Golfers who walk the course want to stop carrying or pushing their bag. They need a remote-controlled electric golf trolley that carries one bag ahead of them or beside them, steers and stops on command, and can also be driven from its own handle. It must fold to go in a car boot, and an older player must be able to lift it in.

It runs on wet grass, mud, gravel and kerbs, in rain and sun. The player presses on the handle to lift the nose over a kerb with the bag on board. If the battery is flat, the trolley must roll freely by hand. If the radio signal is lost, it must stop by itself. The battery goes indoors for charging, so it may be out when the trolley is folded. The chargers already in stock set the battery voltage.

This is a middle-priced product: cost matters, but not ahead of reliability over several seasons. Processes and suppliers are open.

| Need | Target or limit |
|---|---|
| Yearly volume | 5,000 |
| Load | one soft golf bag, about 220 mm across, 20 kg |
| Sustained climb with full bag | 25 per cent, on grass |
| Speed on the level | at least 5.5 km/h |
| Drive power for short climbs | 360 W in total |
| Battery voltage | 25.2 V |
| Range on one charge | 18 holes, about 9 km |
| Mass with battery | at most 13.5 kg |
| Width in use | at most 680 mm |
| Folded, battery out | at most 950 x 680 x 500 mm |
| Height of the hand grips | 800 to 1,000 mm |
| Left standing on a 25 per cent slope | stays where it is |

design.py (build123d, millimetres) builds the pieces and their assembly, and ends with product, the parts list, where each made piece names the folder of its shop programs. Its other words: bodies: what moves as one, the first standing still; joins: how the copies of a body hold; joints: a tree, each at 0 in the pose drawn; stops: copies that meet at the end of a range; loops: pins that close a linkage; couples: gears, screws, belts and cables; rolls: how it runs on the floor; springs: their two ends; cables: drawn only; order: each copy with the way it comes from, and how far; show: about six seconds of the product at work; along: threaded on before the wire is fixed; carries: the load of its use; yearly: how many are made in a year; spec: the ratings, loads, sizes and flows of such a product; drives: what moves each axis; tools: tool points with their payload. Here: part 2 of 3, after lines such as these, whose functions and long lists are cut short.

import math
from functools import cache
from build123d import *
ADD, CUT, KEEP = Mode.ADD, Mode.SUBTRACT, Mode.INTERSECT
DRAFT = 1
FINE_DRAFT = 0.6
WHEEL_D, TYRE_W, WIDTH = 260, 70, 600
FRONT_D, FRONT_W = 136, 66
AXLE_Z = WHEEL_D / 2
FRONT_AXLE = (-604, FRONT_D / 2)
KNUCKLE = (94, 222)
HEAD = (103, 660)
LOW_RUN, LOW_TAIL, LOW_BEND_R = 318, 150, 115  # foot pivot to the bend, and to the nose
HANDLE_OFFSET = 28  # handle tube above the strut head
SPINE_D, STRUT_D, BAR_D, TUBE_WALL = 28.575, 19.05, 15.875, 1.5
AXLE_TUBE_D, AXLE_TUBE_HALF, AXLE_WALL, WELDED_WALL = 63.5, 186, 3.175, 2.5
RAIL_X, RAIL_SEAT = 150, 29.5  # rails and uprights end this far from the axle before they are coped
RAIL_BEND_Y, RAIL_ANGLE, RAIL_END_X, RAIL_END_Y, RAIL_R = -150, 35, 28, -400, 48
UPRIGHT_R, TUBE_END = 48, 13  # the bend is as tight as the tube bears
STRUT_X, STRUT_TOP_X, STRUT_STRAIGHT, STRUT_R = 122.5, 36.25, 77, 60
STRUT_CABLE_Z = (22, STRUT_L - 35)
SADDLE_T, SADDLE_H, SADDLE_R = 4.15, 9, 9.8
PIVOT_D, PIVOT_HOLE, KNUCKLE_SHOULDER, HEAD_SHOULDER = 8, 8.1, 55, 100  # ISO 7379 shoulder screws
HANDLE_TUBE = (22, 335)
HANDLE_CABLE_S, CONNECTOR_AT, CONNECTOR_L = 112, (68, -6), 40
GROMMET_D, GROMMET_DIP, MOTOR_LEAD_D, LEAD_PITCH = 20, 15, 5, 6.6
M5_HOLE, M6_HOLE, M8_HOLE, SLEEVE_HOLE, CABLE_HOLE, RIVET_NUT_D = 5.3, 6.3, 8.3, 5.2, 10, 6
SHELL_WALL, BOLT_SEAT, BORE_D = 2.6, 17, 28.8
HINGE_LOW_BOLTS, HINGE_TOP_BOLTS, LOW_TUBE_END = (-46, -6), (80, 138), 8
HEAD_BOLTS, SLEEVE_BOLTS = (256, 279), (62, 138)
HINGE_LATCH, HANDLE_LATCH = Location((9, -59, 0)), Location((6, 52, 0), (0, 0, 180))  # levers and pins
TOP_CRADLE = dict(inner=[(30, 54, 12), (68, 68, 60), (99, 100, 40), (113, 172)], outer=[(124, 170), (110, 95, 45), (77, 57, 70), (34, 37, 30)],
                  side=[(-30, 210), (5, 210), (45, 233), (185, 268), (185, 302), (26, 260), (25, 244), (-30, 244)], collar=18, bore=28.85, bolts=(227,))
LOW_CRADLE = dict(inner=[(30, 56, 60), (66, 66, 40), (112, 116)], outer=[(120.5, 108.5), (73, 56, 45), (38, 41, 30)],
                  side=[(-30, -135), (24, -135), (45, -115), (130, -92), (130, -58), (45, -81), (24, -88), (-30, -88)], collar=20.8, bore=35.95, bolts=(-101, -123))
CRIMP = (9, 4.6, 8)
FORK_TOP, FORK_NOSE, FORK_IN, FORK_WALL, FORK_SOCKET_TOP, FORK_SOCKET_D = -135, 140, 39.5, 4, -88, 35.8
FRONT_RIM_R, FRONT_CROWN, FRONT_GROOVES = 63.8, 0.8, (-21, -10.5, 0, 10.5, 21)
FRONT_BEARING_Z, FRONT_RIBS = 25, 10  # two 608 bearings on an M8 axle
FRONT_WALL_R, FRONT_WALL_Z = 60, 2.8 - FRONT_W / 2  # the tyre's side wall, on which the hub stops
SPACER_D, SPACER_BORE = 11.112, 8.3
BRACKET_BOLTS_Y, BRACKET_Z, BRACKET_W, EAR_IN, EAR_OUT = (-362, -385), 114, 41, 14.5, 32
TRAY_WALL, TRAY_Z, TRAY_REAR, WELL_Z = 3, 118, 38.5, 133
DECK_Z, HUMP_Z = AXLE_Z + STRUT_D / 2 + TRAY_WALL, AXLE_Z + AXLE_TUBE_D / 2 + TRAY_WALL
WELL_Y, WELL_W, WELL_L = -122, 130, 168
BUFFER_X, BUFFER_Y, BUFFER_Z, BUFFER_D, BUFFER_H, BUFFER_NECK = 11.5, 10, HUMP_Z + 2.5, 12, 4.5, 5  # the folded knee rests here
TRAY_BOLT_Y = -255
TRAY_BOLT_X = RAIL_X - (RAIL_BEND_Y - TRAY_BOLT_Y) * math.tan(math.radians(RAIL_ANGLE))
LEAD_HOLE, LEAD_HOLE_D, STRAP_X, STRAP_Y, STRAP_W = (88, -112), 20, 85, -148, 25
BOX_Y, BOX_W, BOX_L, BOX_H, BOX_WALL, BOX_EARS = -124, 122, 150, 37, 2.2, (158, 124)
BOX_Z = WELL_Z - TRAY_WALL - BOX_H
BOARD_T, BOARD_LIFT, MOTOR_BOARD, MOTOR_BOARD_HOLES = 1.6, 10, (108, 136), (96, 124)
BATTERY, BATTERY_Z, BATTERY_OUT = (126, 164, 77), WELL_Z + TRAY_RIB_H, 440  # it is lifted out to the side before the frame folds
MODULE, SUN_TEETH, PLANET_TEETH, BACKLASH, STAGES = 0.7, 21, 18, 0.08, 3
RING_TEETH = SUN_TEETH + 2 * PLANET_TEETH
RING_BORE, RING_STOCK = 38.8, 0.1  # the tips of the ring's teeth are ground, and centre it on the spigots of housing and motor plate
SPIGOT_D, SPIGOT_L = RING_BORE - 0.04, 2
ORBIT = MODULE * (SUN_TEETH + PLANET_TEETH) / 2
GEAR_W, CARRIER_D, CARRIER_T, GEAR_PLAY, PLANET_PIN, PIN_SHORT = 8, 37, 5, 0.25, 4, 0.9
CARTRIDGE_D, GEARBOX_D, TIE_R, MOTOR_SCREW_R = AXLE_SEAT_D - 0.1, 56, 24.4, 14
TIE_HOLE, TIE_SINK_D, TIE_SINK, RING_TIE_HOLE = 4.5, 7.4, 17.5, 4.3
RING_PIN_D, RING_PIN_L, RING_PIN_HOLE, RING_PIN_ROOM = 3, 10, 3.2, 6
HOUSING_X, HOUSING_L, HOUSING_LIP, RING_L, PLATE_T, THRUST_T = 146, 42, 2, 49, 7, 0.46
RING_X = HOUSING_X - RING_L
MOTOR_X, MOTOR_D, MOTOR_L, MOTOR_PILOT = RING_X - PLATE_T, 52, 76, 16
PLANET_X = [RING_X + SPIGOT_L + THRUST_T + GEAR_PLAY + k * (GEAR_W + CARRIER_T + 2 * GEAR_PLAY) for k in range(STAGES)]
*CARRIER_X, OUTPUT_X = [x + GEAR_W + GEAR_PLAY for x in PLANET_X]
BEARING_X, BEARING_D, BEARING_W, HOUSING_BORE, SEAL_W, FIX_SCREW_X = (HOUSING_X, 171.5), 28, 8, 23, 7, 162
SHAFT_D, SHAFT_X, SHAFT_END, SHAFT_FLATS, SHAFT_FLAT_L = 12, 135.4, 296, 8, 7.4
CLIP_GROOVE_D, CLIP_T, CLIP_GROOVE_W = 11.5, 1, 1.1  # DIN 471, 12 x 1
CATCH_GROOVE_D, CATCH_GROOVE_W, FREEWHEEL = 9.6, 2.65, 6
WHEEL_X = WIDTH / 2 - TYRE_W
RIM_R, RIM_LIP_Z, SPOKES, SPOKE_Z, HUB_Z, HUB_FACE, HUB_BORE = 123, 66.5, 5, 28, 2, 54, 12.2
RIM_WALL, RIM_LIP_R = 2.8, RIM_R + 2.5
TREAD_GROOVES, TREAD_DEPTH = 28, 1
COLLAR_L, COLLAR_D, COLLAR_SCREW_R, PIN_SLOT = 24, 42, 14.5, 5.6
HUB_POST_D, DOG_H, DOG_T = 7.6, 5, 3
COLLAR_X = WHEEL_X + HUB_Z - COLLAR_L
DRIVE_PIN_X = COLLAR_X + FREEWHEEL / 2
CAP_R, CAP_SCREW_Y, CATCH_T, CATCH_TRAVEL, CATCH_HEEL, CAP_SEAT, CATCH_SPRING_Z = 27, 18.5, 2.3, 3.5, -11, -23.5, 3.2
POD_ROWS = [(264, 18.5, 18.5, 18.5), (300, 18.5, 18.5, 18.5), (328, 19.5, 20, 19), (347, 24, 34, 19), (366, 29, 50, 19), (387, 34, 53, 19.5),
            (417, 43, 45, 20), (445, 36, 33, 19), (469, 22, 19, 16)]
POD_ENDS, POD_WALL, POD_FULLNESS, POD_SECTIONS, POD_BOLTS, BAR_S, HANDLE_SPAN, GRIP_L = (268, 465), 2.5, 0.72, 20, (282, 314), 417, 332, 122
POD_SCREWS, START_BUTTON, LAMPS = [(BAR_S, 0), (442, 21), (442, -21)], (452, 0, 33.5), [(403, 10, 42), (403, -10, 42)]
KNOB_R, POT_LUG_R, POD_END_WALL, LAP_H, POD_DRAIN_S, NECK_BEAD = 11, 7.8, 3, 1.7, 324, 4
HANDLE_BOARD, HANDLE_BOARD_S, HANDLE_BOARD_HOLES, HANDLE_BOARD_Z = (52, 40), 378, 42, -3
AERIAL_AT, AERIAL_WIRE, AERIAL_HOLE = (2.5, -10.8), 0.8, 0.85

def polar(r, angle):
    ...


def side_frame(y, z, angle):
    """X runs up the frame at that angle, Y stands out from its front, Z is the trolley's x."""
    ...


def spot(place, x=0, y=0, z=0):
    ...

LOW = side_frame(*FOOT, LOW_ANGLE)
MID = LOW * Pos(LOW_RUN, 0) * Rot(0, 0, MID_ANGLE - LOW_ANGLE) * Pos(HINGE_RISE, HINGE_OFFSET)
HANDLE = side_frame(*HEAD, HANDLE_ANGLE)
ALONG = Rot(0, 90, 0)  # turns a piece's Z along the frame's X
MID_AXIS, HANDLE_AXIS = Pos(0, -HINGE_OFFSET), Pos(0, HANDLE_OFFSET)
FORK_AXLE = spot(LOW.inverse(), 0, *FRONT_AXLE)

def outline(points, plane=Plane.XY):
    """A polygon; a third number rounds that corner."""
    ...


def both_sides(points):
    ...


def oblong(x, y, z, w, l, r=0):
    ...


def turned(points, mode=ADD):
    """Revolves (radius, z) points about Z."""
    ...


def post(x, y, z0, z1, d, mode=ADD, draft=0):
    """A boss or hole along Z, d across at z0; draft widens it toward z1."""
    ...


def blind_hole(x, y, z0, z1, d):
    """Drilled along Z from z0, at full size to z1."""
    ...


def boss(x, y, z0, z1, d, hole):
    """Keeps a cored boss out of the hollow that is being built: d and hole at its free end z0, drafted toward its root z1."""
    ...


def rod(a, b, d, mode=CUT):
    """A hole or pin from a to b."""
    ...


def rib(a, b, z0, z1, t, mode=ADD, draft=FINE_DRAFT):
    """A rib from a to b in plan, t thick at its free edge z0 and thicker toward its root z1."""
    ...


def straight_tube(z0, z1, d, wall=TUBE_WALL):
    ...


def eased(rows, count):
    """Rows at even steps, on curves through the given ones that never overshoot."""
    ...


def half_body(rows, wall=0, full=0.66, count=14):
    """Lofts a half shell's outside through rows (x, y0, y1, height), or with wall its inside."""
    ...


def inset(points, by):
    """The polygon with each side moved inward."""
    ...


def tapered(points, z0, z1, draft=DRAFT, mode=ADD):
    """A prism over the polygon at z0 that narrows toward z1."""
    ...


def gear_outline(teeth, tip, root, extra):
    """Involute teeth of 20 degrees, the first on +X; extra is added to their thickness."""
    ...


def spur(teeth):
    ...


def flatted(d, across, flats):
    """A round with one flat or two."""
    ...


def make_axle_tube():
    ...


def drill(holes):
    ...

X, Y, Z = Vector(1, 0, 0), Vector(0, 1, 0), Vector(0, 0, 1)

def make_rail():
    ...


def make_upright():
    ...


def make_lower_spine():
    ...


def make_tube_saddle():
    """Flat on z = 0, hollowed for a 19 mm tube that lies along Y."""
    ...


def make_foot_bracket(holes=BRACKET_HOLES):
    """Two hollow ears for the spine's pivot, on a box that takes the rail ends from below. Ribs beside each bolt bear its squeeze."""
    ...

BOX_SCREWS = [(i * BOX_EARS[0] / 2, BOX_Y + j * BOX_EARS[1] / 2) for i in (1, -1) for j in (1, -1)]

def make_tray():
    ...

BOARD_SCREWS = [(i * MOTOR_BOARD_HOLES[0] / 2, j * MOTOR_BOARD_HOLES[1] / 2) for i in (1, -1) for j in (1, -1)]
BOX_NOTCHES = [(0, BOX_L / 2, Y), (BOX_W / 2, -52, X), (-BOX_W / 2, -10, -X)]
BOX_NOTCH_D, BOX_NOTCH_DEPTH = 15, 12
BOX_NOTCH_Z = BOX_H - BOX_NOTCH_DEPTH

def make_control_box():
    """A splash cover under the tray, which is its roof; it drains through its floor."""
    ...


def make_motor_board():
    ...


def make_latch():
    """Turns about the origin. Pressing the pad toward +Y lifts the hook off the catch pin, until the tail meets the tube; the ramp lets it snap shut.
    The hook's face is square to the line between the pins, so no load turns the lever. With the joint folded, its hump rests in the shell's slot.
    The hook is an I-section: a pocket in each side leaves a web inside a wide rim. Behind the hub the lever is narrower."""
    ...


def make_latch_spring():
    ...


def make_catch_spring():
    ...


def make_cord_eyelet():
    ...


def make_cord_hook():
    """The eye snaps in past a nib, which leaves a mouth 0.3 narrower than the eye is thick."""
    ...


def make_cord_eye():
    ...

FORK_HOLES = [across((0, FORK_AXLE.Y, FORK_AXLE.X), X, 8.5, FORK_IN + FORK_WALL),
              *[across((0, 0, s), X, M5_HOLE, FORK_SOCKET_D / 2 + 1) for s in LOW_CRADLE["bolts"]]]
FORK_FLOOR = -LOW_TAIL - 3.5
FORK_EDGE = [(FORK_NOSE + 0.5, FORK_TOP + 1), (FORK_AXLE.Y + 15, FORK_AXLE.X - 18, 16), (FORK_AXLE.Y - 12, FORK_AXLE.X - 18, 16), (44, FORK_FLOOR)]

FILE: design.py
def make_fork(holes=FORK_HOLES):
    """Z runs up the spine, Y stands out from it: a hood with two legs, and a socket for the spine's nose."""
    s, out, lean = FORK_AXLE.X, FORK_IN + FORK_WALL, math.tan(math.radians(FINE_DRAFT))
    side = [*FORK_EDGE, (-25, FORK_FLOOR), (-25, FORK_TOP + 1)]
    plan = both_sides([(out + 12.5 * lean, 160), (out + 12.5 * lean, 30, 14), (27.5, 1, 3), (26.5, -3.4, 3), (19.8, -3.6), (19.3, -19.8, 15.5)])
    bay = both_sides([(FORK_IN + 25.5 * lean, 170), (FORK_IN + 25.5 * lean, 38, 5)])
    with BuildPart() as pockets:
        tapered(inset(plan, 3.4), s - 20, FORK_TOP - FORK_WALL, FINE_DRAFT)
        tapered([(60, -1), (60, 36.8), (-60, 36.8), (-60, -1)], s - 20, FORK_TOP, FINE_DRAFT, KEEP)
        post(0, 0, -186, FORK_TOP, FORK_SOCKET_D - 1, CUT, FINE_DRAFT)
        rib((0, 0), (0, 40), -186, FORK_TOP, 1.4, CUT)
    with BuildPart() as room:
        tapered(bay, s - 20, FORK_TOP - FORK_WALL, FINE_DRAFT)
        fillet([e for e in room.edges().group_by(Axis.Z)[-1] if e.center().Y < 160], 3.5)
    with BuildPart() as fork:
        tapered(plan, s - 20, FORK_TOP + 0.5, FINE_DRAFT)
        extrude(outline(side, Plane.YZ), 60, both=True, mode=KEEP)
        extrude(outline(both_sides([(out + 1.5, s - 25), (out - 0.95, FORK_TOP, 8)]), Plane.XZ), 170, both=True, mode=KEEP)
        add([room.part, pockets.part], mode=CUT)
        post(0, 0, FORK_SOCKET_TOP, FORK_TOP - 1, FORK_SOCKET_D, ADD, FINE_DRAFT)
        post(0, 0, -LOW_TAIL, FORK_SOCKET_TOP, BORE_D, CUT, FINE_DRAFT)
        post(0, 0, FORK_FLOOR, -LOW_TAIL, 8, CUT, DRAFT)
        drill(holes)
    return fork.part


FRONT_HUB_HALF, FRONT_SEAT_D, FRONT_SEAT_CHAMFER = FRONT_W / 2 - 1, 21.9, 0.4


def make_front_hub(seat_d=FRONT_SEAT_D):
    """The seats for two 608 bearings are moulded small and bored."""
    r, half, c = FRONT_RIM_R, FRONT_HUB_HALF, FRONT_SEAT_CHAMFER
    seat = [(seat_d / 2 + c, half), (seat_d / 2, half - c), (seat_d / 2, FRONT_BEARING_Z), (9.7, FRONT_BEARING_Z)]
    with BuildPart() as hub:
        turned([(r, FRONT_WALL_Z), (r + 0.7, half), (r - 2, half), (r - 2.8, 1.4), (14.2, 1.4), (13.8, half),
                *seat, (9.4, 0), *[(x, -z) for x, z in seat[::-1]], (13.8, -half), (14.2, -1.4), (r - 2.8, -1.4), (r - 2.4, FRONT_WALL_Z)])
        for k in range(FRONT_RIBS):
            for z in (1, -1):
                rib(polar(13, 360 * k / FRONT_RIBS), polar(r - 1.5, 360 * k / FRONT_RIBS), z * (half - 4), z, 1.5)
    return hub.part


def make_front_tyre():
    """Hard, smooth nylon: with a third of the rear tyres' grip, it slides sideways when they steer."""
    r, half = FRONT_RIM_R + 0.04, FRONT_W / 2
    crown = lambda z: FRONT_D / 2 - FRONT_CROWN * (z / half) ** 2
    tread = [p for z in FRONT_GROOVES for p in ((crown(z - 1.3), z - 1.3), (crown(z) - 1.2, z - 0.7), (crown(z) - 1.2, z + 0.7), (crown(z + 1.3), z + 1.3))]
    with BuildPart() as tyre:
        turned([(FRONT_WALL_R, -half), (crown(half), -half, 3.5), *tread, (crown(half), half, 1.5), (r + 0.71, half), (r, FRONT_WALL_Z), (FRONT_WALL_R + 0.1, FRONT_WALL_Z)])
    return tyre.part


SPACER_LONG, SPACER_SHORT = 2 * FRONT_BEARING_Z, FORK_IN - FRONT_BEARING_Z - 7


def spacer(length):
    with BuildPart() as tube:
        straight_tube(0, length, SPACER_D, (SPACER_D - SPACER_BORE) / 2)
    return tube.part


def make_inner_spacer():
    return spacer(SPACER_LONG)


def make_outer_spacer():
    return spacer(SPACER_SHORT)


# ---------------------------------------------------------------- drive
TIES = [polar(TIE_R, a) for a in (45, 135, 225, 315)]
MOTOR_SCREWS = [polar(MOTOR_SCREW_R, a) for a in (0, 90, 180, 270)]
PLANETS = [Rot(0, 0, a) * Pos(ORBIT, 0) for a in (0, 120, 240)]
HOUSING_SEATS = (BEARING_X[0] + BEARING_W - HOUSING_X, BEARING_X[1] - HOUSING_X)
BEARING_SEAT = BEARING_D - 0.02
FIX_HOLE_DEPTH, FIX_THREAD_DEPTH, HOUSING_LIP_D, HOUSING_CHAMFER = 13, 10, AXLE_TUBE_D - 0.5, 0.5


def make_end_housing():
    """Seats for two 6001 bearings and a 12 x 28 x 7 shaft seal; the ring gear's spigot is turned with the inner seat."""
    r, lip, seat, c = CARTRIDGE_D / 2, HOUSING_L - HOUSING_LIP, BEARING_SEAT / 2, HOUSING_CHAMFER
    with BuildPart() as housing:
        turned([(seat + c, -SPIGOT_L), (SPIGOT_D / 2 - c, -SPIGOT_L), (SPIGOT_D / 2, c - SPIGOT_L), (SPIGOT_D / 2, 0),
                (r - c, 0), (r, c), (r, lip), (HOUSING_LIP_D / 2, lip), (HOUSING_LIP_D / 2, HOUSING_L - c), (HOUSING_LIP_D / 2 - c, HOUSING_L),
                (seat + c, HOUSING_L), (seat, HOUSING_L - c), (seat, HOUSING_SEATS[1]), (HOUSING_BORE / 2, HOUSING_SEATS[1]),
                (HOUSING_BORE / 2, HOUSING_SEATS[0]), (seat, HOUSING_SEATS[0]), (seat, c - SPIGOT_L)])
        blind_hole(TIE_R, 0, 0, RING_PIN_L / 2, RING_PIN_D)
        for x, y in TIES:
            post(x, y, 0, HOUSING_L, TIE_HOLE, CUT)
            post(x, y, HOUSING_L - TIE_SINK, HOUSING_L, TIE_SINK_D, CUT)
        for s in (1, -1):
            rod((0, s * r, FIX_SCREW_X - HOUSING_X), (0, s * (r - FIX_THREAD_DEPTH), FIX_SCREW_X - HOUSING_X), 5)
            rod((0, s * r, FIX_SCREW_X - HOUSING_X), (0, s * (r - FIX_HOLE_DEPTH), FIX_SCREW_X - HOUSING_X), 4.2)
    return housing.part


SHAFT_L = SHAFT_END - SHAFT_X
# (start, width, diameter): two for circlips, then the drive groove and the freewheel groove
SHAFT_GROOVES = [(BEARING_X[0] - CLIP_GROOVE_W - SHAFT_X, CLIP_GROOVE_W, CLIP_GROOVE_D), (BEARING_X[1] + BEARING_W - SHAFT_X, CLIP_GROOVE_W, CLIP_GROOVE_D),
                 *[(WHEEL_X + HUB_FACE + k * FREEWHEEL - SHAFT_X, CATCH_GROOVE_W, CATCH_GROOVE_D) for k in (0, 1)]]
SHAFT_CHAMFERS = (0.5, 1.5)


def make_half_shaft():
    r, (c0, c1) = SHAFT_D / 2, SHAFT_CHAMFERS
    with BuildPart() as shaft:
        grooves = [p for z, w, d in SHAFT_GROOVES for p in ((r, z), (d / 2, z), (d / 2, z + w), (r, z + w))]
        turned([(0, 0), (r - c0, 0), (r, c0), *grooves, (r, SHAFT_L - c1), (r - c1, SHAFT_L), (0, SHAFT_L)])
        for s in (1, -1):
            extrude(oblong(0, s * (SHAFT_FLATS / 2 + 2), 0, SHAFT_D, 4), SHAFT_FLAT_L, mode=CUT)
        rod((-r, 0, DRIVE_PIN_X - SHAFT_X), (r, 0, DRIVE_PIN_X - SHAFT_X), PIN_SEAT)
    return shaft.part


@cache
def ring_gaps():
    """As broached; a tooth stands on +X."""
    return Rot(0, 0, 180) * gear_outline(RING_TEETH, MODULE * (RING_TEETH / 2 + 1.25), RING_BORE / 2 - RING_STOCK, BACKLASH)


def make_ring_gear():
    with BuildPart() as ring:
        post(0, 0, 0, RING_L, GEARBOX_D)
        extrude(ring_gaps(), RING_L, mode=CUT)
        post(0, 0, 0, RING_L, RING_BORE, CUT)
        for x, y in TIES:
            post(x, y, 0, RING_L, RING_TIE_HOLE, CUT)
        for z, way in ((0, 1), (RING_L, -1)):
            blind_hole(TIE_R, 0, z, z + way * RING_PIN_ROOM, RING_PIN_HOLE)
    return ring.part


PLANET_BORE, PIN_SEAT = PLANET_PIN + 0.03, PLANET_PIN - 0.03


def make_planet():
    with BuildPart() as planet:
        extrude(spur(PLANET_TEETH), GEAR_W)
        post(0, 0, 0, GEAR_W, PLANET_BORE, CUT)
    return planet.part


def pinion_bore():
    """The flat drives; retaining compound holds the pinion on the motor's 5 mm shaft."""
    return flatted(5.06, 4.56, 1)


def make_motor_pinion():
    with BuildPart() as pinion:
        extrude(spur(SUN_TEETH), GEAR_W)
        extrude(pinion_bore(), GEAR_W, mode=CUT)
    return pinion.part


def make_sun_carrier():
    """Carries one stage's planets and is the next stage's sun."""
    with BuildPart() as carrier:
        post(0, 0, 0, CARRIER_T, CARRIER_D)
        extrude(spur(SUN_TEETH), CARRIER_T + GEAR_PLAY + GEAR_W)
        for place in PLANETS:
            post(place.position.X, place.position.Y, 0, CARRIER_T, PIN_SEAT, CUT)
    return carrier.part


def output_bore():
    return flatted(SHAFT_D + 0.08, SHAFT_FLATS + 0.08, 2)


OUTPUT_L = SHAFT_X + SHAFT_FLAT_L - OUTPUT_X


def make_output_carrier():
    with BuildPart() as carrier:
        post(0, 0, 0, OUTPUT_L, CARRIER_D)
        extrude(output_bore(), OUTPUT_L, mode=CUT)
        for place in PLANETS:
            post(place.position.X, place.position.Y, 0, OUTPUT_L, PIN_SEAT, CUT)
    return carrier.part


PILOT_HOLE, MOTOR_SCREW_HOLE, COUNTERSINK_D, PLATE_L = MOTOR_PILOT + 0.04, 3.4, 6.9, PLATE_T + SPIGOT_L


def make_motor_plate():
    """The motor's pilot and the ring gear's spigot are turned together."""
    r, bore, c = GEARBOX_D / 2, PILOT_HOLE / 2, HOUSING_CHAMFER
    with BuildPart() as plate:
        turned([(bore + c, 0), (r - c, 0), (r, c), (r, PLATE_T), (SPIGOT_D / 2, PLATE_T), (SPIGOT_D / 2, PLATE_L - c), (SPIGOT_D / 2 - c, PLATE_L), (bore, PLATE_L), (bore, c)])
        blind_hole(TIE_R, 0, PLATE_T, PLATE_T - RING_PIN_L / 2, RING_PIN_D)
        with Locations(*[(x, y, PLATE_L) for x, y in MOTOR_SCREWS]):
            CounterSinkHole(MOTOR_SCREW_HOLE / 2, COUNTERSINK_D / 2, counter_sink_angle=90)
        for x, y in TIES:
            post(x, y, 0, PLATE_T, 4, CUT)
    return plate.part


THRUST_D, THRUST_BORE = 38.2, 17


def make_thrust_washer():
    with BuildPart() as washer:
        straight_tube(0, THRUST_T, THRUST_D, (THRUST_D - THRUST_BORE) / 2)
    return washer.part


# ---------------------------------------------------------------- rear wheel
COLLAR_SCREWS = [polar(COLLAR_SCREW_R, a) for a in (45, 135, 225, 315)]


def star():
    points = []
    for k in range(SPOKES):
        a = 90 + 360 * k / SPOKES
        points += [polar(132, a - 5.2), polar(132, a + 5.2), (*polar(38, a + 180 / SPOKES), 14)]
    return points


def spoke_room(wall):
    """The hollow under the spokes' outer face."""
    with BuildPart() as room:
        tapered(inset(star(), wall), SPOKE_Z, 70, 3)
        turned([(0, SPOKE_Z), (RIM_R - wall - 0.5, SPOKE_Z), (RIM_R - wall - 1, 65 - wall), (37, HUB_FACE - wall), (0, HUB_FACE - wall)], KEEP)
    return room.part


def make_rear_rim():
    r = RIM_R
    with BuildPart() as rim:
        tapered(star(), SPOKE_Z, 70, 3)
        turned([(0, SPOKE_Z), (r - 1, SPOKE_Z), (r - 1, 65.3), (37, HUB_FACE), (0, HUB_FACE)], KEEP)
        add(spoke_room(RIM_WALL), mode=CUT)
        turned([(r - 2.6, 1), (r, 1), (r + 0.7, RIM_LIP_Z), (RIM_LIP_R, RIM_LIP_Z), (RIM_LIP_R - 0.05, TYRE_W - 0.5), (r - 2.2, TYRE_W - 0.5), (r - 2.9, SPOKE_Z)])
        post(0, 0, HUB_Z, HUB_FACE - 1, 18, ADD, FINE_DRAFT)
        for x, y in COLLAR_SCREWS:
            post(x, y, HUB_Z, HUB_FACE - 1, HUB_POST_D, ADD, FINE_DRAFT)
            rib((x * 0.5, y * 0.5), (x, y), HUB_Z, HUB_FACE - 1, 2.4)
            post(x, y, HUB_Z + 15, HUB_FACE, 3.8, CUT, FINE_DRAFT)
            post(x, y, HUB_Z + 15, HUB_Z, 2.65, CUT, FINE_DRAFT)
        for s in (1, -1):
            post(0, s * CAP_SCREW_Y, HUB_FACE - 10, HUB_FACE - 1, 6.2, ADD, DRAFT)
            post(0, s * CAP_SCREW_Y, HUB_FACE - 10, HUB_FACE, 2.3, CUT)
        post(0, 0, HUB_Z, HUB_FACE, HUB_BORE, CUT)
    return rim.part


def tread_groove(z0, z1, twist):
    """A helical groove with sloping flanks."""
    r = WHEEL_D / 2
    section = outline([(r - TREAD_DEPTH, -0.4), (r + 0.5, -2.2), (r + 0.5, 2.2), (r - TREAD_DEPTH, 0.4)])
    with BuildPart() as groove:
        loft([Pos(0, 0, z0 + (z1 - z0) * k / 4) * Rot(0, 0, twist * k / 4) * section for k in range(5)])
    return groove.part


def make_rear_tyre():
    r, pitch = RIM_R + 0.04, 360 / TREAD_GROOVES
    long_groove, short_groove = tread_groove(-1, TYRE_W + 1, -38), tread_groove(TYRE_W - 26, TYRE_W + 1, 14)
    with BuildPart() as tyre:
        turned([(r, 0), (WHEEL_D / 2, 0, 3.5), (WHEEL_D / 2, TYRE_W, 3.5), (r + 2.6, TYRE_W), (r + 2.6, RIM_LIP_Z), (r + 0.7, RIM_LIP_Z)])
        for groove in (long_groove, short_groove):
            add([Rot(0, 0, k * pitch) * groove for k in range(TREAD_GROOVES)], mode=CUT)
    return tyre.part


def make_drive_collar():
    """Its crossed slots take the shaft's 4 mm drive pin; pulled out by the freewheel groove, it turns clear of it.
    Four dogs stand between the rim's posts: they centre the collar and carry the torque."""
    r, floor = COLLAR_D / 2, COLLAR_L - 3
    inner, outer, top = COLLAR_SCREW_R - DOG_T / 2, COLLAR_SCREW_R + DOG_T / 2, COLLAR_L + DOG_H
    with BuildPart() as collar:
        turned([(inner, COLLAR_L), (outer, COLLAR_L), (outer - 0.1, top - 0.5), (outer - 0.5, top), (inner + 0.1, top)])
        for x, y in COLLAR_SCREWS:
            post(x, y, COLLAR_L, top, HUB_POST_D + 0.06, CUT, FINE_DRAFT)
        turned([(HUB_BORE / 2 + 0.25, 0), (8.8, 0), (9.1, floor), (r - 2.1, floor), (r - 1.8, 0), (r + 0.2, 0), (r + 0.6, COLLAR_L), (HUB_BORE / 2, COLLAR_L)])
        for a in (0, 90, 180, 270):
            for s in (1, -1):
                ends = [tuple(spot(Rot(0, 0, a), x, s * 3.85))[:2] for x in (7, r - 1.2)]
                rib(*ends, 0, floor + 1, 3.2)
        for a in (0, 90):
            extrude(Rot(0, 0, a) * oblong(0, 0, PIN_SLOT, 32, 4.3), -PIN_SLOT, taper=-DRAFT, mode=CUT)
        for k in range(12):
            rib(polar(r - 0.5, 15 + 30 * k), polar(r + 1.8, 15 + 30 * k), 2, COLLAR_L, 2.4, draft=1.5)
        for x, y in COLLAR_SCREWS:
            post(x, y, floor, COLLAR_L, 3.8, CUT)
    return collar.part


def make_hub_cap():
    r, high, wall = CAP_R, 15.5, 2
    with BuildPart() as inside:
        for s in (1, -1):
            rib((-26, s * 9.7), (26, s * 9.7), CATCH_T + 0.3, high, 3)
            rib((-26, s * 10.55), (26, s * 10.55), 0, CATCH_T + 0.5, 1.3)
            rib((-26, s * 3.9), (-16, s * 3.9), 0, high, 1.4)
            post(0, s * CAP_SCREW_Y, 0, high, 10, ADD, DRAFT)
            rib((0, s * 23), (0, s * 26), 0, high, 1.4)
        extrude(oblong(CAP_SEAT - 2, 0, 0, 4, 8), high, taper=-FINE_DRAFT)
        turned([(0, 0), (r - 1, 0), (r - 1.6, high - 1, 4), (0, high - 1)], KEEP)
    with BuildPart() as cap:
        turned([(r - wall, 0), (r, 0), (r - 0.6, high, 5), (0, high), (0, high - wall), (r - wall - 0.5, high - wall, 3)])
        add(inside.part)
        extrude(oblong(r - 1, 0, 0, 6, 12.8), CATCH_T + 0.3, mode=CUT)
        for s in (1, -1):
            post(0, s * CAP_SCREW_Y, wall, high, 6.6, CUT, DRAFT)
            post(0, s * CAP_SCREW_Y, 0, wall, 3.2, CUT)
    return cap.part


def make_wheel_catch():
    """A keyhole slide: its narrow end lies in the shaft's groove until the thumb tab is pushed in."""
    tab = CAP_R + CATCH_TRAVEL + 0.05
    with BuildPart() as catch:
        extrude(outline([(CATCH_HEEL, -9.5, 1), (22.8, -9.5), (22.8, -6), (tab + 3, -6), (tab + 3, 6), (22.8, 6), (22.8, 9.5), (CATCH_HEEL, 9.5, 1)]), CATCH_T)
        extrude(oblong(tab + 1.5, 0, CATCH_T, 3, 12), 7, taper=DRAFT)
        extrude(oblong(CATCH_HEEL + 1.25, 0, CATCH_T, 2.5, 5.6), 4, taper=DRAFT)
        post(0, 0, 0, CATCH_T, CATCH_GROOVE_D + 0.1, CUT)
        post(CATCH_TRAVEL, 0, 0, CATCH_T, SHAFT_D + 0.7, CUT)
    return catch.part


# ---------------------------------------------------------------- handle
def pod_plan(by):
    """The housing's outline at its parting, moved inward."""
    rows = eased([r[:2] for r in POD_ROWS], POD_SECTIONS)
    near = [(rows[max(k - 1, 0)], rows[min(k + 1, POD_SECTIONS - 1)]) for k in range(POD_SECTIONS)]
    side = [(s, w - by * math.hypot(1, (b[1] - a[1]) / (b[0] - a[0]))) for (s, w), (a, b) in zip(rows, near)]
    with BuildSketch() as plan:
        with BuildLine():
            for sign in (1, -1):
                Spline(*[(s, sign * w) for s, w in side])
            for s, w in (side[0], side[-1]):
                Line((s, w), (s, -w))
        make_face()
        with Locations((POD_ENDS[1] - by - 0.2, 0)):
            Rectangle(20, 100, align=(Align.MIN, Align.CENTER), mode=CUT)
    return plan.sketch


def pod_lap(outer, inner, short):
    """A band along the rim, for the base's tongue and the cover's rebate; it stops short of the neck, the crossbar and the potentiometer."""
    with BuildSketch() as band:
        add(pod_plan(outer))
        add(pod_plan(inner), mode=CUT)
        for s, w, l in ((POD_ENDS[0], 16, 100), (BAR_S, BAR_D + 3, 100), (POD_ENDS[1], 10, 2 * POT_LUG_R + 6)):
            add(oblong(s, 0, 0, w + 2 * short, l + 2 * short), mode=CUT)
    return band.sketch


def pod_shell(column, bosses, plinth=None):
    """Half of the handle's housing, open on z = 0. column picks the rows' height above or below; bosses: (x, y, free end, diameter, hole); plinth: the top of a hollow, raised seat."""
    rows = [(r[0], -r[1], r[1], r[column]) for r in POD_ROWS]
    keep = [(POD_ENDS[0], -60), (POD_ENDS[1], -60), (POD_ENDS[1], 60), (POD_ENDS[0], 60)]
    with BuildPart() as bead:
        half_body(rows[:2], -1, POD_FULLNESS, 2)
        extrude(oblong(POD_ENDS[0], 0, 0, 2 * NECK_BEAD, 60), 30, taper=DRAFT, mode=KEEP)
    with BuildPart() as room:
        half_body(rows, POD_WALL, POD_FULLNESS, POD_SECTIONS)
        tapered(inset(keep, POD_END_WALL), 0, 70, DRAFT, KEEP)
        if plinth:
            post(*plinth[:2], plinth[2] - 3, 15, 10.6, ADD, DRAFT)
        for s in POD_BOLTS:
            rib((s, -30), (s, 30), 0, 30, 2, CUT)
            post(s, 0, 0, 30, 13.5, CUT, DRAFT)
        for y in (24, -24):
            rib((BAR_S - 13, y), (BAR_S + 13, y), 0, 60, 1.6, CUT)
        for x, y, z, d, hole in bosses:
            if hole:
                boss(x, y, z, 70, d, hole)
            else:
                post(x, y, z, 70, d, CUT, FINE_DRAFT)
    with BuildPart() as shell:
        half_body(rows, 0, POD_FULLNESS, POD_SECTIONS)
        add(bead.part)
        if plinth:
            post(*plinth, 15, 15, ADD, 3)
        tapered(keep, 0, 70, DRAFT, KEEP)
        add(room.part, mode=CUT)
        rod((260, 0, 0), (HANDLE_TUBE[1] - 12, 0, 0), BORE_D)
        rod((BAR_S, -60, 0), (BAR_S, 60, 0), BAR_D + 0.1)
        rod((POD_ENDS[1] - 5, 0, 0), (POD_ENDS[1] + 1, 0, 0), 7.1)
        for y in (POT_LUG_R, -POT_LUG_R):
            rod((POD_ENDS[1] - 5, y, 0), (POD_ENDS[1] - 1.1, y, 0), 2.9)
        for s in POD_BOLTS:
            post(s, 0, BOLT_SEAT, 30, 9.6, CUT, 3)
            post(s, 0, 10, 30, SLEEVE_HOLE, CUT)
    return shell.part


POD_SCREW_SEAT = 11
HANDLE_BOARD_SCREWS = [(HANDLE_BOARD_S + s * HANDLE_BOARD_HOLES / 2, 0) for s in (1, -1)]


def make_handle_cover():
    """It laps over the base's tongue; the button stands on a plinth, which sheds rain."""
    rebate = pod_lap(1.25, 4.5, 0)
    with BuildPart() as cover:
        add(pod_shell(2, [*[(x, y, 0 if y else 5, 8, 3.6) for x, y in POD_SCREWS], *[(*lamp, 9, 0) for lamp in LAMPS]], START_BUTTON))
        extrude(rebate, LAP_H + 0.3, dir=Z, mode=CUT)
        post(*START_BUTTON[:2], 20, 70, 7.1, CUT)
        for x, y, z in LAMPS:
            post(x, y, z, 70, 5.05, CUT, FINE_DRAFT)
    return cover.part


def make_handle_base():
    tongue = pod_lap(1.4, 2.4, 0.3)
    with BuildPart() as base:
        add(pod_shell(3, [*[(x, y, 0, 13, 0) for x, y in POD_SCREWS], *[(x, y, -HANDLE_BOARD_Z, 6.2, 2.4) for x, y in HANDLE_BOARD_SCREWS]]))
        extrude(tongue, LAP_H, dir=-Z)
        post(POD_DRAIN_S, 0, 10, 30, 2.5, CUT, DRAFT)
        for x, y in POD_SCREWS:
            post(x, y, POD_SCREW_SEAT, 30, 8.8, CUT, DRAFT)
            post(x, y, 0, POD_SCREW_SEAT, 4.5, CUT, FINE_DRAFT)
    return base.part


def make_handle_board():
    with BuildPart() as board:
        extrude(oblong(0, 0, 0, *HANDLE_BOARD), BOARD_T)
        for x, y in HANDLE_BOARD_SCREWS:
            post(x - HANDLE_BOARD_S, y, 0, BOARD_T, 3.2, CUT)
        post(*AERIAL_AT, 0, BOARD_T, AERIAL_HOLE, CUT)
    return board.part


def make_grip():
    bore = BAR_D / 2 - 0.2
    with BuildPart() as grip:
        turned([(bore + 0.5, 0), (12, 0), (11.5, 8, 30), (10.8, GRIP_L, 6), (0, GRIP_L), (0, GRIP_L - 3), (bore, GRIP_L - 3), (bore, 1)])
    return grip.part


def make_speed_knob():
    with BuildPart() as knob:
        turned([(9, 0), (KNOB_R, 0), (KNOB_R - 0.6, 16, 2), (0, 16), (0, 14), (8.5, 14)])
        post(0, 0, 7.5, 15, 9.6, ADD, DRAFT)
        for k in range(10):
            rib(polar(KNOB_R - 1, 36 * k), polar(KNOB_R + 0.6, 36 * k), 12, 0, 1.6, draft=1.5)
        extrude(Pos(0, 0, 7.5) * flatted(6.1, 4.6, 1), 6.5, mode=CUT)
    return knob.part


# ---------------------------------------------------------------- bought parts
def hexagon(across_flats, z0, z1, mode=ADD):
    extrude(outline([polar(across_flats / math.sqrt(3), 60 * k) for k in range(6)], Plane.XY.offset(z0)), z1 - z0, mode=mode)


def shank(d, length):
    return [(0, -length), (0.4 * d, -length), (d / 2, 0.12 * d - length), (d / 2, 0)]


@cache
def button_screw(d, length):
    head, high, key = {4: (7.6, 2.2, 2.5), 5: (9.5, 2.75, 3), 6: (10.5, 3.3, 4), 8: (14, 4.4, 5)}[d]
    with BuildPart() as screw:
        turned([*shank(d, length), (head / 2, 0), (head / 2, 0.15 * high), (0.38 * head, 0.7 * high), (0.21 * head, high), (0, high)])
        hexagon(key * 0.9, 0.3 * high, high, CUT)
    return screw.part


@cache
def cap_screw(d, length):
    head, key = {4: (7, 3), 6: (10, 5), 8: (13, 6)}[d]
    with BuildPart() as screw:
        turned([*shank(d, length), (head / 2, 0), (head / 2, 0.9 * d), (head / 2 - 0.1 * d, d), (0, d)])
        hexagon(key, 0.45 * d, d, CUT)
    return screw.part


@cache
def pan_screw(d, length):
    head, high = 1.9 * d, 0.83 * d
    with BuildPart() as screw:
        turned([(0, -length), (0.1 * d, -length), (d / 2, 0.8 * d - length), (d / 2, 0), (head / 2, 0), (head / 2, 0.5 * high), (0.32 * head, high), (0, high)])
        for w, l in ((d, 0.22 * d), (0.22 * d, d)):
            extrude(oblong(0, 0, high, w, l), -0.6 * high, mode=CUT)
    return screw.part


@cache
def countersunk_screw():
    with BuildPart() as screw:
        turned([*shank(3, 14)[:3], (1.5, -1.86), (3.36, 0), (0, 0)])
        hexagon(2, -1.1, 0, CUT)
    return screw.part


@cache
def lock_nut(d):
    flats, body, high = {5: (8, 4.7, 6.2), 6: (10, 5.2, 7), 8: (13, 6.8, 9.2)}[d]
    with BuildPart() as nut:
        hexagon(flats, 0, body)
        turned([(0, body), (0.47 * flats, body), (0.4 * flats, high), (0, high)])
        post(0, 0, 0, high, d, CUT)
    return nut.part


SHOULDER_THREAD_L = 11


@cache
def shoulder_screw(length):
    """ISO 7379, with an M6 end. The nut is tightened against the shoulder, which is 0.15 to 0.3 longer than what turns on it."""
    r = PIVOT_D / 2 - 0.02
    with BuildPart() as screw:
        turned([*[(x, z - length) for x, z in shank(6, SHOULDER_THREAD_L)], (r - 0.3, -length), (r, 0.3 - length), (r, 0), (6.5, 0), (6.5, 4.9), (5.9, 5.5), (0, 5.5)])
        hexagon(4, 2.2, 5.5, CUT)
    return screw.part


def spring_pin():
    with BuildPart() as pin:
        r = RING_PIN_D / 2 + 0.02
        turned([(0.9, 0), (r - 0.2, 0), (r, 0.6), (r, RING_PIN_L - 0.6), (r - 0.2, RING_PIN_L), (0.9, RING_PIN_L)])
        extrude(oblong(r, 0, 0, 2, 0.3), RING_PIN_L, mode=CUT)
    return pin.part


@cache
def dowel(d, length):
    with BuildPart() as pin:
        turned([(0, 0), (0.4 * d, 0), (d / 2, 0.1 * d), (d / 2, length - 0.1 * d), (0.4 * d, length), (0, length)])
    return pin.part


@cache
def ring(bore, outside, width):
    with BuildPart() as part:
        straight_tube(0, width, outside, (outside - bore) / 2)
    return part.part


def circlip():
    with BuildPart() as clip:
        post(-0.35, 0, 0, CLIP_T, CLIP_GROOVE_D + 2.9)
        for s in (1, -1):
            post(7.3, s * 2.3, 0, CLIP_T, 3.5)
            post(7.3, s * 2.3, 0, CLIP_T, 1.7, CUT)
        post(0, 0, 0, CLIP_T, CLIP_GROOVE_D, CUT)
        extrude(oblong(7, 0, 0, 6, 1.4), CLIP_T, mode=CUT)
    return clip.part


def rivet_nut():
    with BuildPart() as nut:
        turned([(2.15, 0), (RIVET_NUT_D / 2 + 0.02, 0), (RIVET_NUT_D / 2 + 0.02, -15), (0, -15), (0, -13), (2, -13), (2, -3.5), (2.15, -3.5)])
    return nut.part


SLEEVE_L, SLEEVE_THREAD_L = 32, 12


@cache
def sleeve_nut(d, length):
    r, head, floor = d / 2, d / 2 + 2, SLEEVE_THREAD_L - length
    with BuildPart() as nut:
        turned([(2, -length), (r - 0.2, -length), (r, 0.3 - length), (r, 0), (head, 0), (head, 1), (head - 1.5, 2), (0, 2), (0, floor), (2, floor)])
        extrude(oblong(0, 0, 2, 2 * head + 1, 1), -1.2, mode=CUT)
    return nut.part


def shaft_seal():
    with BuildPart() as seal:
        turned([(SHAFT_D / 2, 1), (8, 1), (8, 5), (12, 5), (12, 0), (BEARING_D / 2, 0), (BEARING_D / 2, SEAL_W), (SHAFT_D / 2, SEAL_W)])
    return seal.part


def motor_stator():
    """Its face is on z = 0: can, end shields and magnets."""
    with BuildPart() as stator:
        r = MOTOR_D / 2
        turned([(2.52, 2), (MOTOR_PILOT / 2, 2), (MOTOR_PILOT / 2, 0), (r, 0), (r, 2 - MOTOR_L), (r - 2, -MOTOR_L), (2.52, -MOTOR_L),
                (2.52, 8 - MOTOR_L), (19, 8 - MOTOR_L), (19, -9), (2.52, -9)])
        for x, y in MOTOR_SCREWS:
            post(x, y, -7, 0, 3, CUT)
    return stator.part


def motor_rotor():
    """Shaft with one flat, armature and commutator."""
    tip = PLANET_X[0] + GEAR_W - MOTOR_X - 0.2
    with BuildPart() as rotor:
        turned([(0, 1 - MOTOR_L), (2.5, 1 - MOTOR_L), (2.5, 8.2 - MOTOR_L), (8, 8.2 - MOTOR_L), (8, 22 - MOTOR_L), (18.4, 25 - MOTOR_L),
                (18.4, -14), (6, -9.2), (2.5, -9.2), (2.5, tip), (0, tip)])
        extrude(oblong(0, 3, PLANET_X[0] - MOTOR_X, 6, 2), GEAR_W, mode=CUT)
    return rotor.part


@cache
def tube_plug(wall):
    with BuildPart() as plug:
        r = STRUT_D / 2 - wall + 0.02
        turned([(r - 1.5, -7), (r, -7), (r, 0), (STRUT_D / 2, 0), (STRUT_D / 2, 3, 2), (0, 3), (0, 0.5), (r - 1.5, 0.5)])
    return plug.part


def grommet(hole, bore, grip):
    with BuildPart() as part:
        turned([(bore / 2, -grip - 1.5), (hole / 2 + 1, -grip - 1.5), (hole / 2 + 1, -grip), (hole / 2, -grip), (hole / 2, 0), (hole / 2 + 2, 0), (hole / 2 + 2, 1.5), (bore / 2, 1.5)])
    return part.part


def motor_grommet():
    """Follows the axle tube's wall, which lies along Z; its two leads pass along X."""
    r = AXLE_TUBE_D / 2
    with BuildPart() as part:
        for outside, inside, d in ((r + 1.5, r, GROMMET_D + 4), (r, r - AXLE_WALL, GROMMET_D), (r - AXLE_WALL, r - AXLE_WALL - 1.5, GROMMET_D + 1.6)):
            with BuildPart() as layer:
                straight_tube(-20, 20, 2 * outside, outside - inside)
                rod((0, 0, 0), (2 * r, 0, 0), d, KEEP)
        for s in (1, -1):
            rod((0, 0, s * LEAD_PITCH / 2), (2 * r, 0, s * LEAD_PITCH / 2), MOTOR_LEAD_D)
    return part.part


def knee_buffer():
    with BuildPart() as buffer:
        neck = BUFFER_NECK / 2
        turned([(0, -TRAY_WALL - 2.5), (neck - 0.7, -TRAY_WALL - 2.5), (neck + 0.7, -TRAY_WALL), (neck, -TRAY_WALL), (neck, 0), (BUFFER_D / 2, 0), (BUFFER_D / 2, BUFFER_H, 1), (0, BUFFER_H)])
    return buffer.part


def cord_crimp():
    with BuildPart() as crimp:
        extrude(oblong(0, 0, 0, *CRIMP[:2], 1.5), CRIMP[2])
        post(0, 0, 0, CRIMP[2], 3.6, CUT)
    return crimp.part


def slide_grommet(bore, *places):
    """Fills a notch in the box's rim and grips its leads; X runs up, Z out through the wall."""
    with BuildPart() as part:
        for z0, z1, more in ((-1.5 - BOX_WALL, 1.5, 0), (0, 1.5, 2), (-2.2 - BOX_WALL, -0.7 - BOX_WALL, 2)):
            r = BOX_NOTCH_D / 2 + more
            extrude(outline([(BOX_NOTCH_DEPTH, -r - 0.48), (BOX_NOTCH_DEPTH, r + 0.48), (0, r), (0, -r)], Plane.XY.offset(z0)), z1 - z0)
            post(0, 0, z0, z1, 2 * r)
        for y in places:
            post(0, y, -5, 2, bore, CUT)
    return part.part


BAG_T, BATTERY_LEAD = 1.5, (-12, 70)


def battery():
    w, l, h = BATTERY
    with BuildPart() as pack:
        extrude(oblong(0, 0, BAG_T, w - 2 * BAG_T, l - 2 * BAG_T, 9 - BAG_T), h - 2 * BAG_T)
        fillet(pack.edges().group_by(Axis.Z)[-1], 4.5)
    return pack.part


def battery_bag():
    w, l, h = BATTERY
    with BuildPart() as bag:
        extrude(oblong(0, 0, 0, w, l, 9), h - 7)
        extrude(oblong(0, 0, BAG_T, w - 2 * BAG_T, l - 2 * BAG_T, 9 - BAG_T), h, mode=CUT)
    return bag.part


def bag_lid():
    w, l, h = BATTERY
    with BuildPart() as lid:
        extrude(oblong(0, 0, h - 14, w + 2 * BAG_T, l + 2 * BAG_T, 9 + BAG_T), 14)
        fillet(lid.edges().group_by(Axis.Z)[-1], 6)
        with BuildPart(mode=CUT) as room:
            extrude(oblong(0, 0, h - 14, w, l, 9), 14 - BAG_T)
            fillet(room.edges().group_by(Axis.Z)[-1], 6 - BAG_T)
        extrude(outline([(-46, h - 1), (-34, h + 10, 14), (34, h + 10, 14), (46, h - 1), (43, h - 1), (33.2, h + 8, 12), (-33.2, h + 8, 12), (-43, h - 1)], Plane.XZ.offset(46)), 22)
        post(*BATTERY_LEAD, h - 3, h, 7.5, CUT)
    return lid.part

STRAP_T, STUD_T, FASTENER_NECK = 1.4, 3, 10


def battery_strap():
    """Webbing, sewn to the battery's bag; each end locks onto a stud on the deck until its knob is pulled."""
    w, top, low, t = BATTERY[0] / 2 + BAG_T, BATTERY_Z + BATTERY[2], DECK_Z + STUD_T, STRAP_T
    inner = [(STRAP_X + 10, low), (STRAP_X - 13, low, 4), (w, top, 5)]
    outer = [(w + t, top + t, 5 + t), (STRAP_X - 13 + t, low + t, 4 - t), (STRAP_X + 10, low + t)]
    mirrored = lambda points: [(-p[0], *p[1:]) for p in points[::-1]]
    with BuildPart() as strap:
        extrude(outline([*inner, *mirrored(inner), *mirrored(outer), *outer], Plane.XZ), STRAP_W / 2, both=True)
        for s in (1, -1):
            post(s * STRAP_X, 0, low, low + t, FASTENER_NECK, CUT)
    return strap.part


def strap_stud():
    with BuildPart() as stud:
        turned([(0, -12), (0.4, -12), (2.1, -8.6), (2.1, 0), (0, 0)])
        hexagon(11, 0, STUD_T)
    return stud.part


def strap_fastener():
    with BuildPart() as fastener:
        turned([(0, 0), (FASTENER_NECK / 2, 0), (FASTENER_NECK / 2, STRAP_T), (9, STRAP_T), (8, 5), (3.5, 6), (3.5, 8), (6, 9), (6, 12, 2), (0, 12)])
    return fastener.part


def battery_connector():
    """Plug and socket, mated, with their coupling nut."""
    with BuildPart() as pair:
        turned([(0, -23), (4.6, -23), (7, -18), (7, -8), (9, -8), (9, 0), (8, 0), (8, 8), (7, 8), (7, 18), (4.6, 23), (0, 23)])
    return pair.part


def handle_connector():
    """Plug and socket, mated."""
    half = CONNECTOR_L / 2
    with BuildPart() as pair:
        side = [(0, half), (2.8, half), (4.3, half - 7), (4.3, 0.4)]
        turned([*side, (3.9, 0), *[(r, -z) for r, z in side[::-1]]])
    return pair.part


def aerial():
    with BuildPart() as helix:
        straight_tube(5, 27, 5, AERIAL_WIRE)
        post(0, 0, -BOARD_T - 1, 5 + AERIAL_WIRE, AERIAL_WIRE)
        extrude(oblong(1.1, 0, 5, 2.2, 0.6), AERIAL_WIRE)
    return helix.part


def pot_body():
    """The nut draws its shoulder against the housing's end wall, and the lug keeps it from turning."""
    shoulder = -POD_END_WALL - 0.15
    with BuildPart() as pot:
        turned([(0, -12), (8.3, -12), (8.3, shoulder), (3.5, shoulder), (3.5, 2.8), (3.03, 2.8), (3.03, -8), (0, -8)])
        post(0, POT_LUG_R, shoulder - 1.5, shoulder + 1.8, 2.8)
    return pot.part


def pot_shaft():
    with BuildPart() as shaft:
        post(0, 0, -7.9, 17, 6)
        extrude(oblong(0, 2.5, 6, 7, 2), 11, mode=CUT)
    return shaft.part


BUTTON_LUG_X = 2


def start_button():
    with BuildPart() as switch:
        turned([(0, -14), (4.75, -14), (4.75, -3), (3.5, -3), (3.5, 2.5), (2, 2.5), (2, 5), (0, 5)])
        for s in SIGNS:
            extrude(oblong(s * BUTTON_LUG_X, 0, -19.1, 2, 0.6), 5.1)
    return switch.part


def button_nut():
    """A nut moulded into a silicone boot, which covers the plunger and seals on the plinth."""
    with BuildPart() as boot:
        hexagon(11, 0, 3.2)
        turned([(0, 3.2), (4.6, 3.2), (3.6, 6, 1.5), (0, 6)])
        turned([(0, 0), (3.5, 0), (3.5, 2.6), (2.2, 2.6), (2.2, 5.1), (0, 5.1)], CUT)
    return boot.part


def pot_nut():
    with BuildPart() as nut:
        hexagon(10, 0, 1.8)
        post(0, 0, 0, 1.8, 7, CUT)
    return nut.part


def lamp():
    with BuildPart() as led:
        turned([(0, 0), (2.9, 0), (2.9, 1), (2.5, 1), (2.5, 8.6, 2.4), (0, 8.6)])
        extrude(oblong(0, 0, -4, 3, 0.5), 4)
    return led.part


# ---------------------------------------------------------------- where things stand
def facing(at, way):
    return Plane(at, z_dir=way).location


def up(z):
    return Pos(0, 0, z)


FLIP = Rot(180, 0, 0)
AXLE = side_frame(0, AXLE_Z, 0)
SIDES = [AXLE, Rot(0, 0, 180) * AXLE]  # Z runs outward along the axle
SIGNS = (1, -1)
STRUT_ANGLE = math.degrees(math.atan2(HEAD[1] - KNUCKLE[1], HEAD[0] - KNUCKLE[0]))
STRUT = side_frame(*KNUCKLE, STRUT_ANGLE)
STRUTS = [Pos(s * STRUT_X, *KNUCKLE) * Rot(STRUT_ANGLE - 90, 0, 0) * Rot(0, 0, 90 - 90 * s) for s in SIGNS]
UPRIGHT = side_frame(*KNUCKLE, 90)
FORK = LOW * ALONG
MID_TUBE_AT = MID * MID_AXIS * ALONG
POD = HANDLE * HANDLE_AXIS * Rot(-90, 0, 0)
FRONT = side_frame(*FRONT_AXLE, 0)
LATCHES = [MID * HINGE_LATCH, HANDLE * HANDLE_LATCH]
BOX = Pos(0, BOX_Y, BOX_Z)
KNOB = POD * Pos(POD_ENDS[1]) * ALONG
CRADLES = [(MID_TUBE_AT, TOP_CRADLE), (FORK, LOW_CRADLE)]
HOOKS = [Pos(166, -128, 703) * Rot(0, -10, 0) * Rot(90, 40, 0), Pos(174, -552, 88) * Rot(0, 20, 0) * Rot(90, 15, 0)]
EYES = [Pos(-139, -128, 654) * Rot(0, -8, 0) * Rot(90, -25, 0), Pos(-178, -552, 70) * Rot(0, 14, 0) * Rot(90, -50, 0)]
PLUG = facing((56, -108, BATTERY_Z + BATTERY[2] + 9), (0.8, -0.6, 0))
TUBE_GROMMET = AXLE * Rot(0, 0, 180 + GROMMET_DIP)
CONNECTOR = HANDLE * Pos(*CONNECTOR_AT) * ALONG
CABLE_GROMMETS = [STRUTS[1] * facing((STRUT_D / 2, 0, STRUT_CABLE_Z[0]), X), STRUTS[1] * facing((STRUT_TOP_X - STRUT_X - STRUT_D / 2, 0, STRUT_CABLE_Z[1]), -X),
                  HANDLE * facing((HANDLE_CABLE_S, HANDLE_OFFSET - SPINE_D / 2, 0), -Y)]
BOX_GROMMETS = [BOX * Plane((x, y, BOX_NOTCH_Z), x_dir=Z, z_dir=way).location for x, y, way in BOX_NOTCHES]
SADDLE_REACH = STRUT_D / 2 + SADDLE_T
KNUCKLE_OUT = RAIL_X + SADDLE_REACH
# The ends of the pivots' shoulders, facing their nuts
SHOULDERS = [*[facing((s * (KNUCKLE_OUT - KNUCKLE_SHOULDER), *KNUCKLE), -X * s) for s in SIGNS], facing((HEAD_SHOULDER / 2, *HEAD), X)]


def saddles(frame, x):
    """Two saddles round a tube that lies along the frame's X, at x across the trolley."""
    return [frame * up(x) * turn * Rot(0, 0, 90) * up(-SADDLE_REACH) for turn in (Rot(), FLIP)]


def collar_face(sizes, s):
    return sizes["collar"] + 0.83 - (sizes["side"][4][1] - s) * math.tan(math.radians(FINE_DRAFT))


CRADLE_BOLTS = [(place * up(s) * Rot(0, -90, 0), collar_face(sizes, s)) for place, sizes in CRADLES for s in sizes["bolts"]]
# Sleeve nuts and their screws close the handle's housing and the joints' shells, through the tubes
SLEEVES = [*[POD * Pos(s) for s in POD_BOLTS], *[MID * MID_AXIS * Pos(s) for s in (*HINGE_LOW_BOLTS, *HINGE_TOP_BOLTS, *HEAD_BOLTS)], *[HANDLE * HANDLE_AXIS * Pos(s) for s in SLEEVE_BOLTS]]
BRACKET_FACE, WASHER_T, SMALL_WASHER_T = BRACKET_W - 0.18, 1.6, 0.8

if __name__ == "__main__":
    rail, upright, saddle, latch, eyelet = make_rail(), make_upright(), make_tube_saddle(), make_latch(), make_cord_eyelet()
    housing, shaft, ring_gear, planet, pinion = make_end_housing(), make_half_shaft(), make_ring_gear(), make_planet(), make_motor_pinion()
    sun_carrier, output_carrier, motor_plate, thrust_washer = make_sun_carrier(), make_output_carrier(), make_motor_plate(), make_thrust_washer()
    rim, tyre, collar, cap, catch = make_rear_rim(), make_rear_tyre(), make_drive_collar(), make_hub_cap(), make_wheel_catch()
    latch_spring, catch_spring, hook, eye, grip, outer_spacer = make_latch_spring(), make_catch_spring(), make_cord_hook(), make_cord_eye(), make_grip(), make_outer_spacer()
    stator, rotor, clip, seal, led = motor_stator(), motor_rotor(), circlip(), shaft_seal(), lamp()
    ring_pin, buffer, crimp = spring_pin(), knee_buffer(), cord_crimp()
    hubs = [side * up(WHEEL_X + HUB_FACE) for side in SIDES]
    assembly = Compound(children=[
        AXLE * make_axle_tube(),  # Axle tube-1
        *[Pos(s * RAIL_X, -RAIL_SEAT, AXLE_Z) * Rot(0, 90 - 90 * s, 0) * rail for s in SIGNS],  # Rail
        *[Pos(s * RAIL_X, RAIL_SEAT, AXLE_Z) * upright for s in SIGNS],  # Upright
        *[Pos(s * RAIL_X, KNUCKLE[0], KNUCKLE[1] + TUBE_END) * tube_plug(WELDED_WALL) for s in SIGNS],  # Chassis plug
        *[facing((s * RAIL_END_X, RAIL_END_Y, AXLE_Z), -Y) * tube_plug(WELDED_WALL) for s in SIGNS],  # Chassis plug
        up(HUMP_Z - TRAY_WALL) * rivet_nut(),  # Rivet nut-1
        Pos() * make_foot_bracket(),  # Foot bracket-1
        *[facing((BRACKET_FACE, y, AXLE_Z), X) * cap_screw(6, 90) for y in BRACKET_BOLTS_Y],  # Bracket bolt
        Pos() * make_tray(),  # Tray-1
        *[Pos(s * TRAY_BOLT_X, TRAY_BOLT_Y, DECK_Z) * button_screw(5, 30) for s in SIGNS],  # Tray bolt
        up(HUMP_Z) * button_screw(4, 12),  # Tray screw-1
        *[Pos(s * BUFFER_X, BUFFER_Y, BUFFER_Z) * buffer for s in SIGNS],  # Knee buffer
        BOX * make_control_box(),  # Control box-1
        *[Pos(x, y, BOX_Z + BOX_H - 2.5) * FLIP * pan_screw(3.5, 9.5) for x, y in BOX_SCREWS],  # Box screw
        BOX * up(BOARD_LIFT) * make_motor_board(),  # Motor board-1
        *[BOX * Pos(x, y, BOARD_LIFT + BOARD_T) * pan_screw(2.9, 9.5) for x, y in BOARD_SCREWS],  # Board screw
        BOX_GROMMETS[0] * slide_grommet(MOTOR_LEAD_D, LEAD_PITCH / 2, -LEAD_PITCH / 2),  # Motor lead grommet-1
        BOX_GROMMETS[1] * slide_grommet(7, 0),  # Supply lead grommet-1
        BOX_GROMMETS[2] * slide_grommet(4, 0),  # Handle lead grommet-1
        *[place * grommet(CABLE_HOLE, 6, 3) for place in CABLE_GROMMETS],  # Tube grommet
        TUBE_GROMMET * motor_grommet(),  # Motor grommet-1
        Pos(*LEAD_HOLE, DECK_Z) * grommet(LEAD_HOLE_D, 7, TRAY_WALL),  # Supply grommet-1
        Pos(0, WELL_Y, BATTERY_Z) * battery(),  # Battery-1
        Pos(0, WELL_Y, BATTERY_Z) * battery_bag(),  # Battery bag-1
        Pos(0, WELL_Y, BATTERY_Z) * bag_lid(),  # Bag lid-1
        Pos(0, STRAP_Y, 0) * battery_strap(),  # Battery strap-1
        *[Pos(s * STRAP_X, STRAP_Y, DECK_Z) * strap_stud() for s in SIGNS],  # Strap stud
        *[Pos(s * STRAP_X, STRAP_Y, DECK_Z + STUD_T) * strap_fastener() for s in SIGNS],  # Strap fastener
        PLUG * battery_connector(),  # Battery connector-1
        *[side * up(HOUSING_X) * housing for side in SIDES],  # End housing
        *[side * facing((0, s * AXLE_TUBE_D / 2, FIX_SCREW_X), Y * s) * button_screw(5, 10) for side in SIDES for s in SIGNS],  # Cartridge screw
        *[side * Pos(x, y, HOUSING_X + HOUSING_L - TIE_SINK) * cap_screw(4, 80) for side in SIDES for x, y in TIES],  # Tie screw
        *[side * up(x) * ring(17.2, BEARING_D, BEARING_W) for side in SIDES for x in BEARING_X],  # Shaft bearing outer
        *[side * up(x) * ring(SHAFT_D, 17.1, BEARING_W) for side in SIDES for x in BEARING_X],  # Shaft bearing inner
        *[side * up(HOUSING_X + HOUSING_L - SEAL_W) * seal for side in SIDES],  # Shaft seal
        *[side * up(SHAFT_X) * shaft for side in SIDES],  # Half shaft
        *[side * up(SHAFT_X + z + (w - CLIP_T) / 2) * clip for side in SIDES for z, w, _ in SHAFT_GROOVES[:2]],  # Circlip
        *[side * facing((-15, 0, DRIVE_PIN_X), X) * dowel(4, 30) for side in SIDES],  # Drive pin
        *[side * up(RING_X) * ring_gear for side in SIDES],  # Ring gear
        *[side * up(OUTPUT_X) * output_carrier for side in SIDES],  # Output carrier
        *[side * Pos(TIE_R, 0, x - RING_PIN_L / 2) * ring_pin for side in SIDES for x in (HOUSING_X, RING_X)],  # Ring pin
        *[side * up(x) * sun_carrier for side in SIDES for x in CARRIER_X],  # Sun carrier
        *[side * up(x) * place * Rot(0, 0, 180 / PLANET_TEETH) * planet for side in SIDES for x in PLANET_X for place in PLANETS],  # Planet
        *[side * up(x + PIN_SHORT) * place * dowel(PLANET_PIN, 12) for side in SIDES for x in PLANET_X[:-1] for place in PLANETS],  # Planet pin
        *[side * up(PLANET_X[-1] + PIN_SHORT) * place * dowel(PLANET_PIN, 14) for side in SIDES for place in PLANETS],  # Output pin
        *[side * up(PLANET_X[0]) * pinion for side in SIDES],  # Motor pinion
        *[side * up(RING_X + SPIGOT_L) * thrust_washer for side in SIDES],  # Thrust washer
        *[side * up(MOTOR_X) * motor_plate for side in SIDES],  # Motor plate
        *[side * Pos(x, y, RING_X + SPIGOT_L - 0.09) * countersunk_screw() for side in SIDES for x, y in MOTOR_SCREWS],  # Motor screw
        *[side * up(MOTOR_X) * stator for side in SIDES],  # Motor stator
        *[side * up(MOTOR_X) * rotor for side in SIDES],  # Motor rotor
        *[side * up(WHEEL_X) * rim for side in SIDES],  # Rear rim
        *[side * up(WHEEL_X) * tyre for side in SIDES],  # Rear tyre
        *[side * up(COLLAR_X) * collar for side in SIDES],  # Drive collar
        *[side * Pos(x, y, COLLAR_X + COLLAR_L - 3) * FLIP * pan_screw(3.5, 16) for side in SIDES for x, y in COLLAR_SCREWS],  # Collar screw
        *[hub * cap for hub in hubs],  # Hub cap
        *[hub * Pos(0, s * CAP_SCREW_Y, 2) * pan_screw(2.9, 9.5) for hub in hubs for s in SIGNS],  # Cap screw
        *[hub * up(0.07) * catch for hub in hubs],  # Wheel catch
        *[hub * facing((CAP_SEAT, 0, CATCH_SPRING_Z), X) * catch_spring for hub in hubs],  # Catch spring
        LOW * make_lower_spine(),  # Lower spine-1
        LOW * up(EAR_OUT + 0.12) * button_screw(8, 75),  # Foot bolt-1
        FORK * make_fork(),  # Fork-1
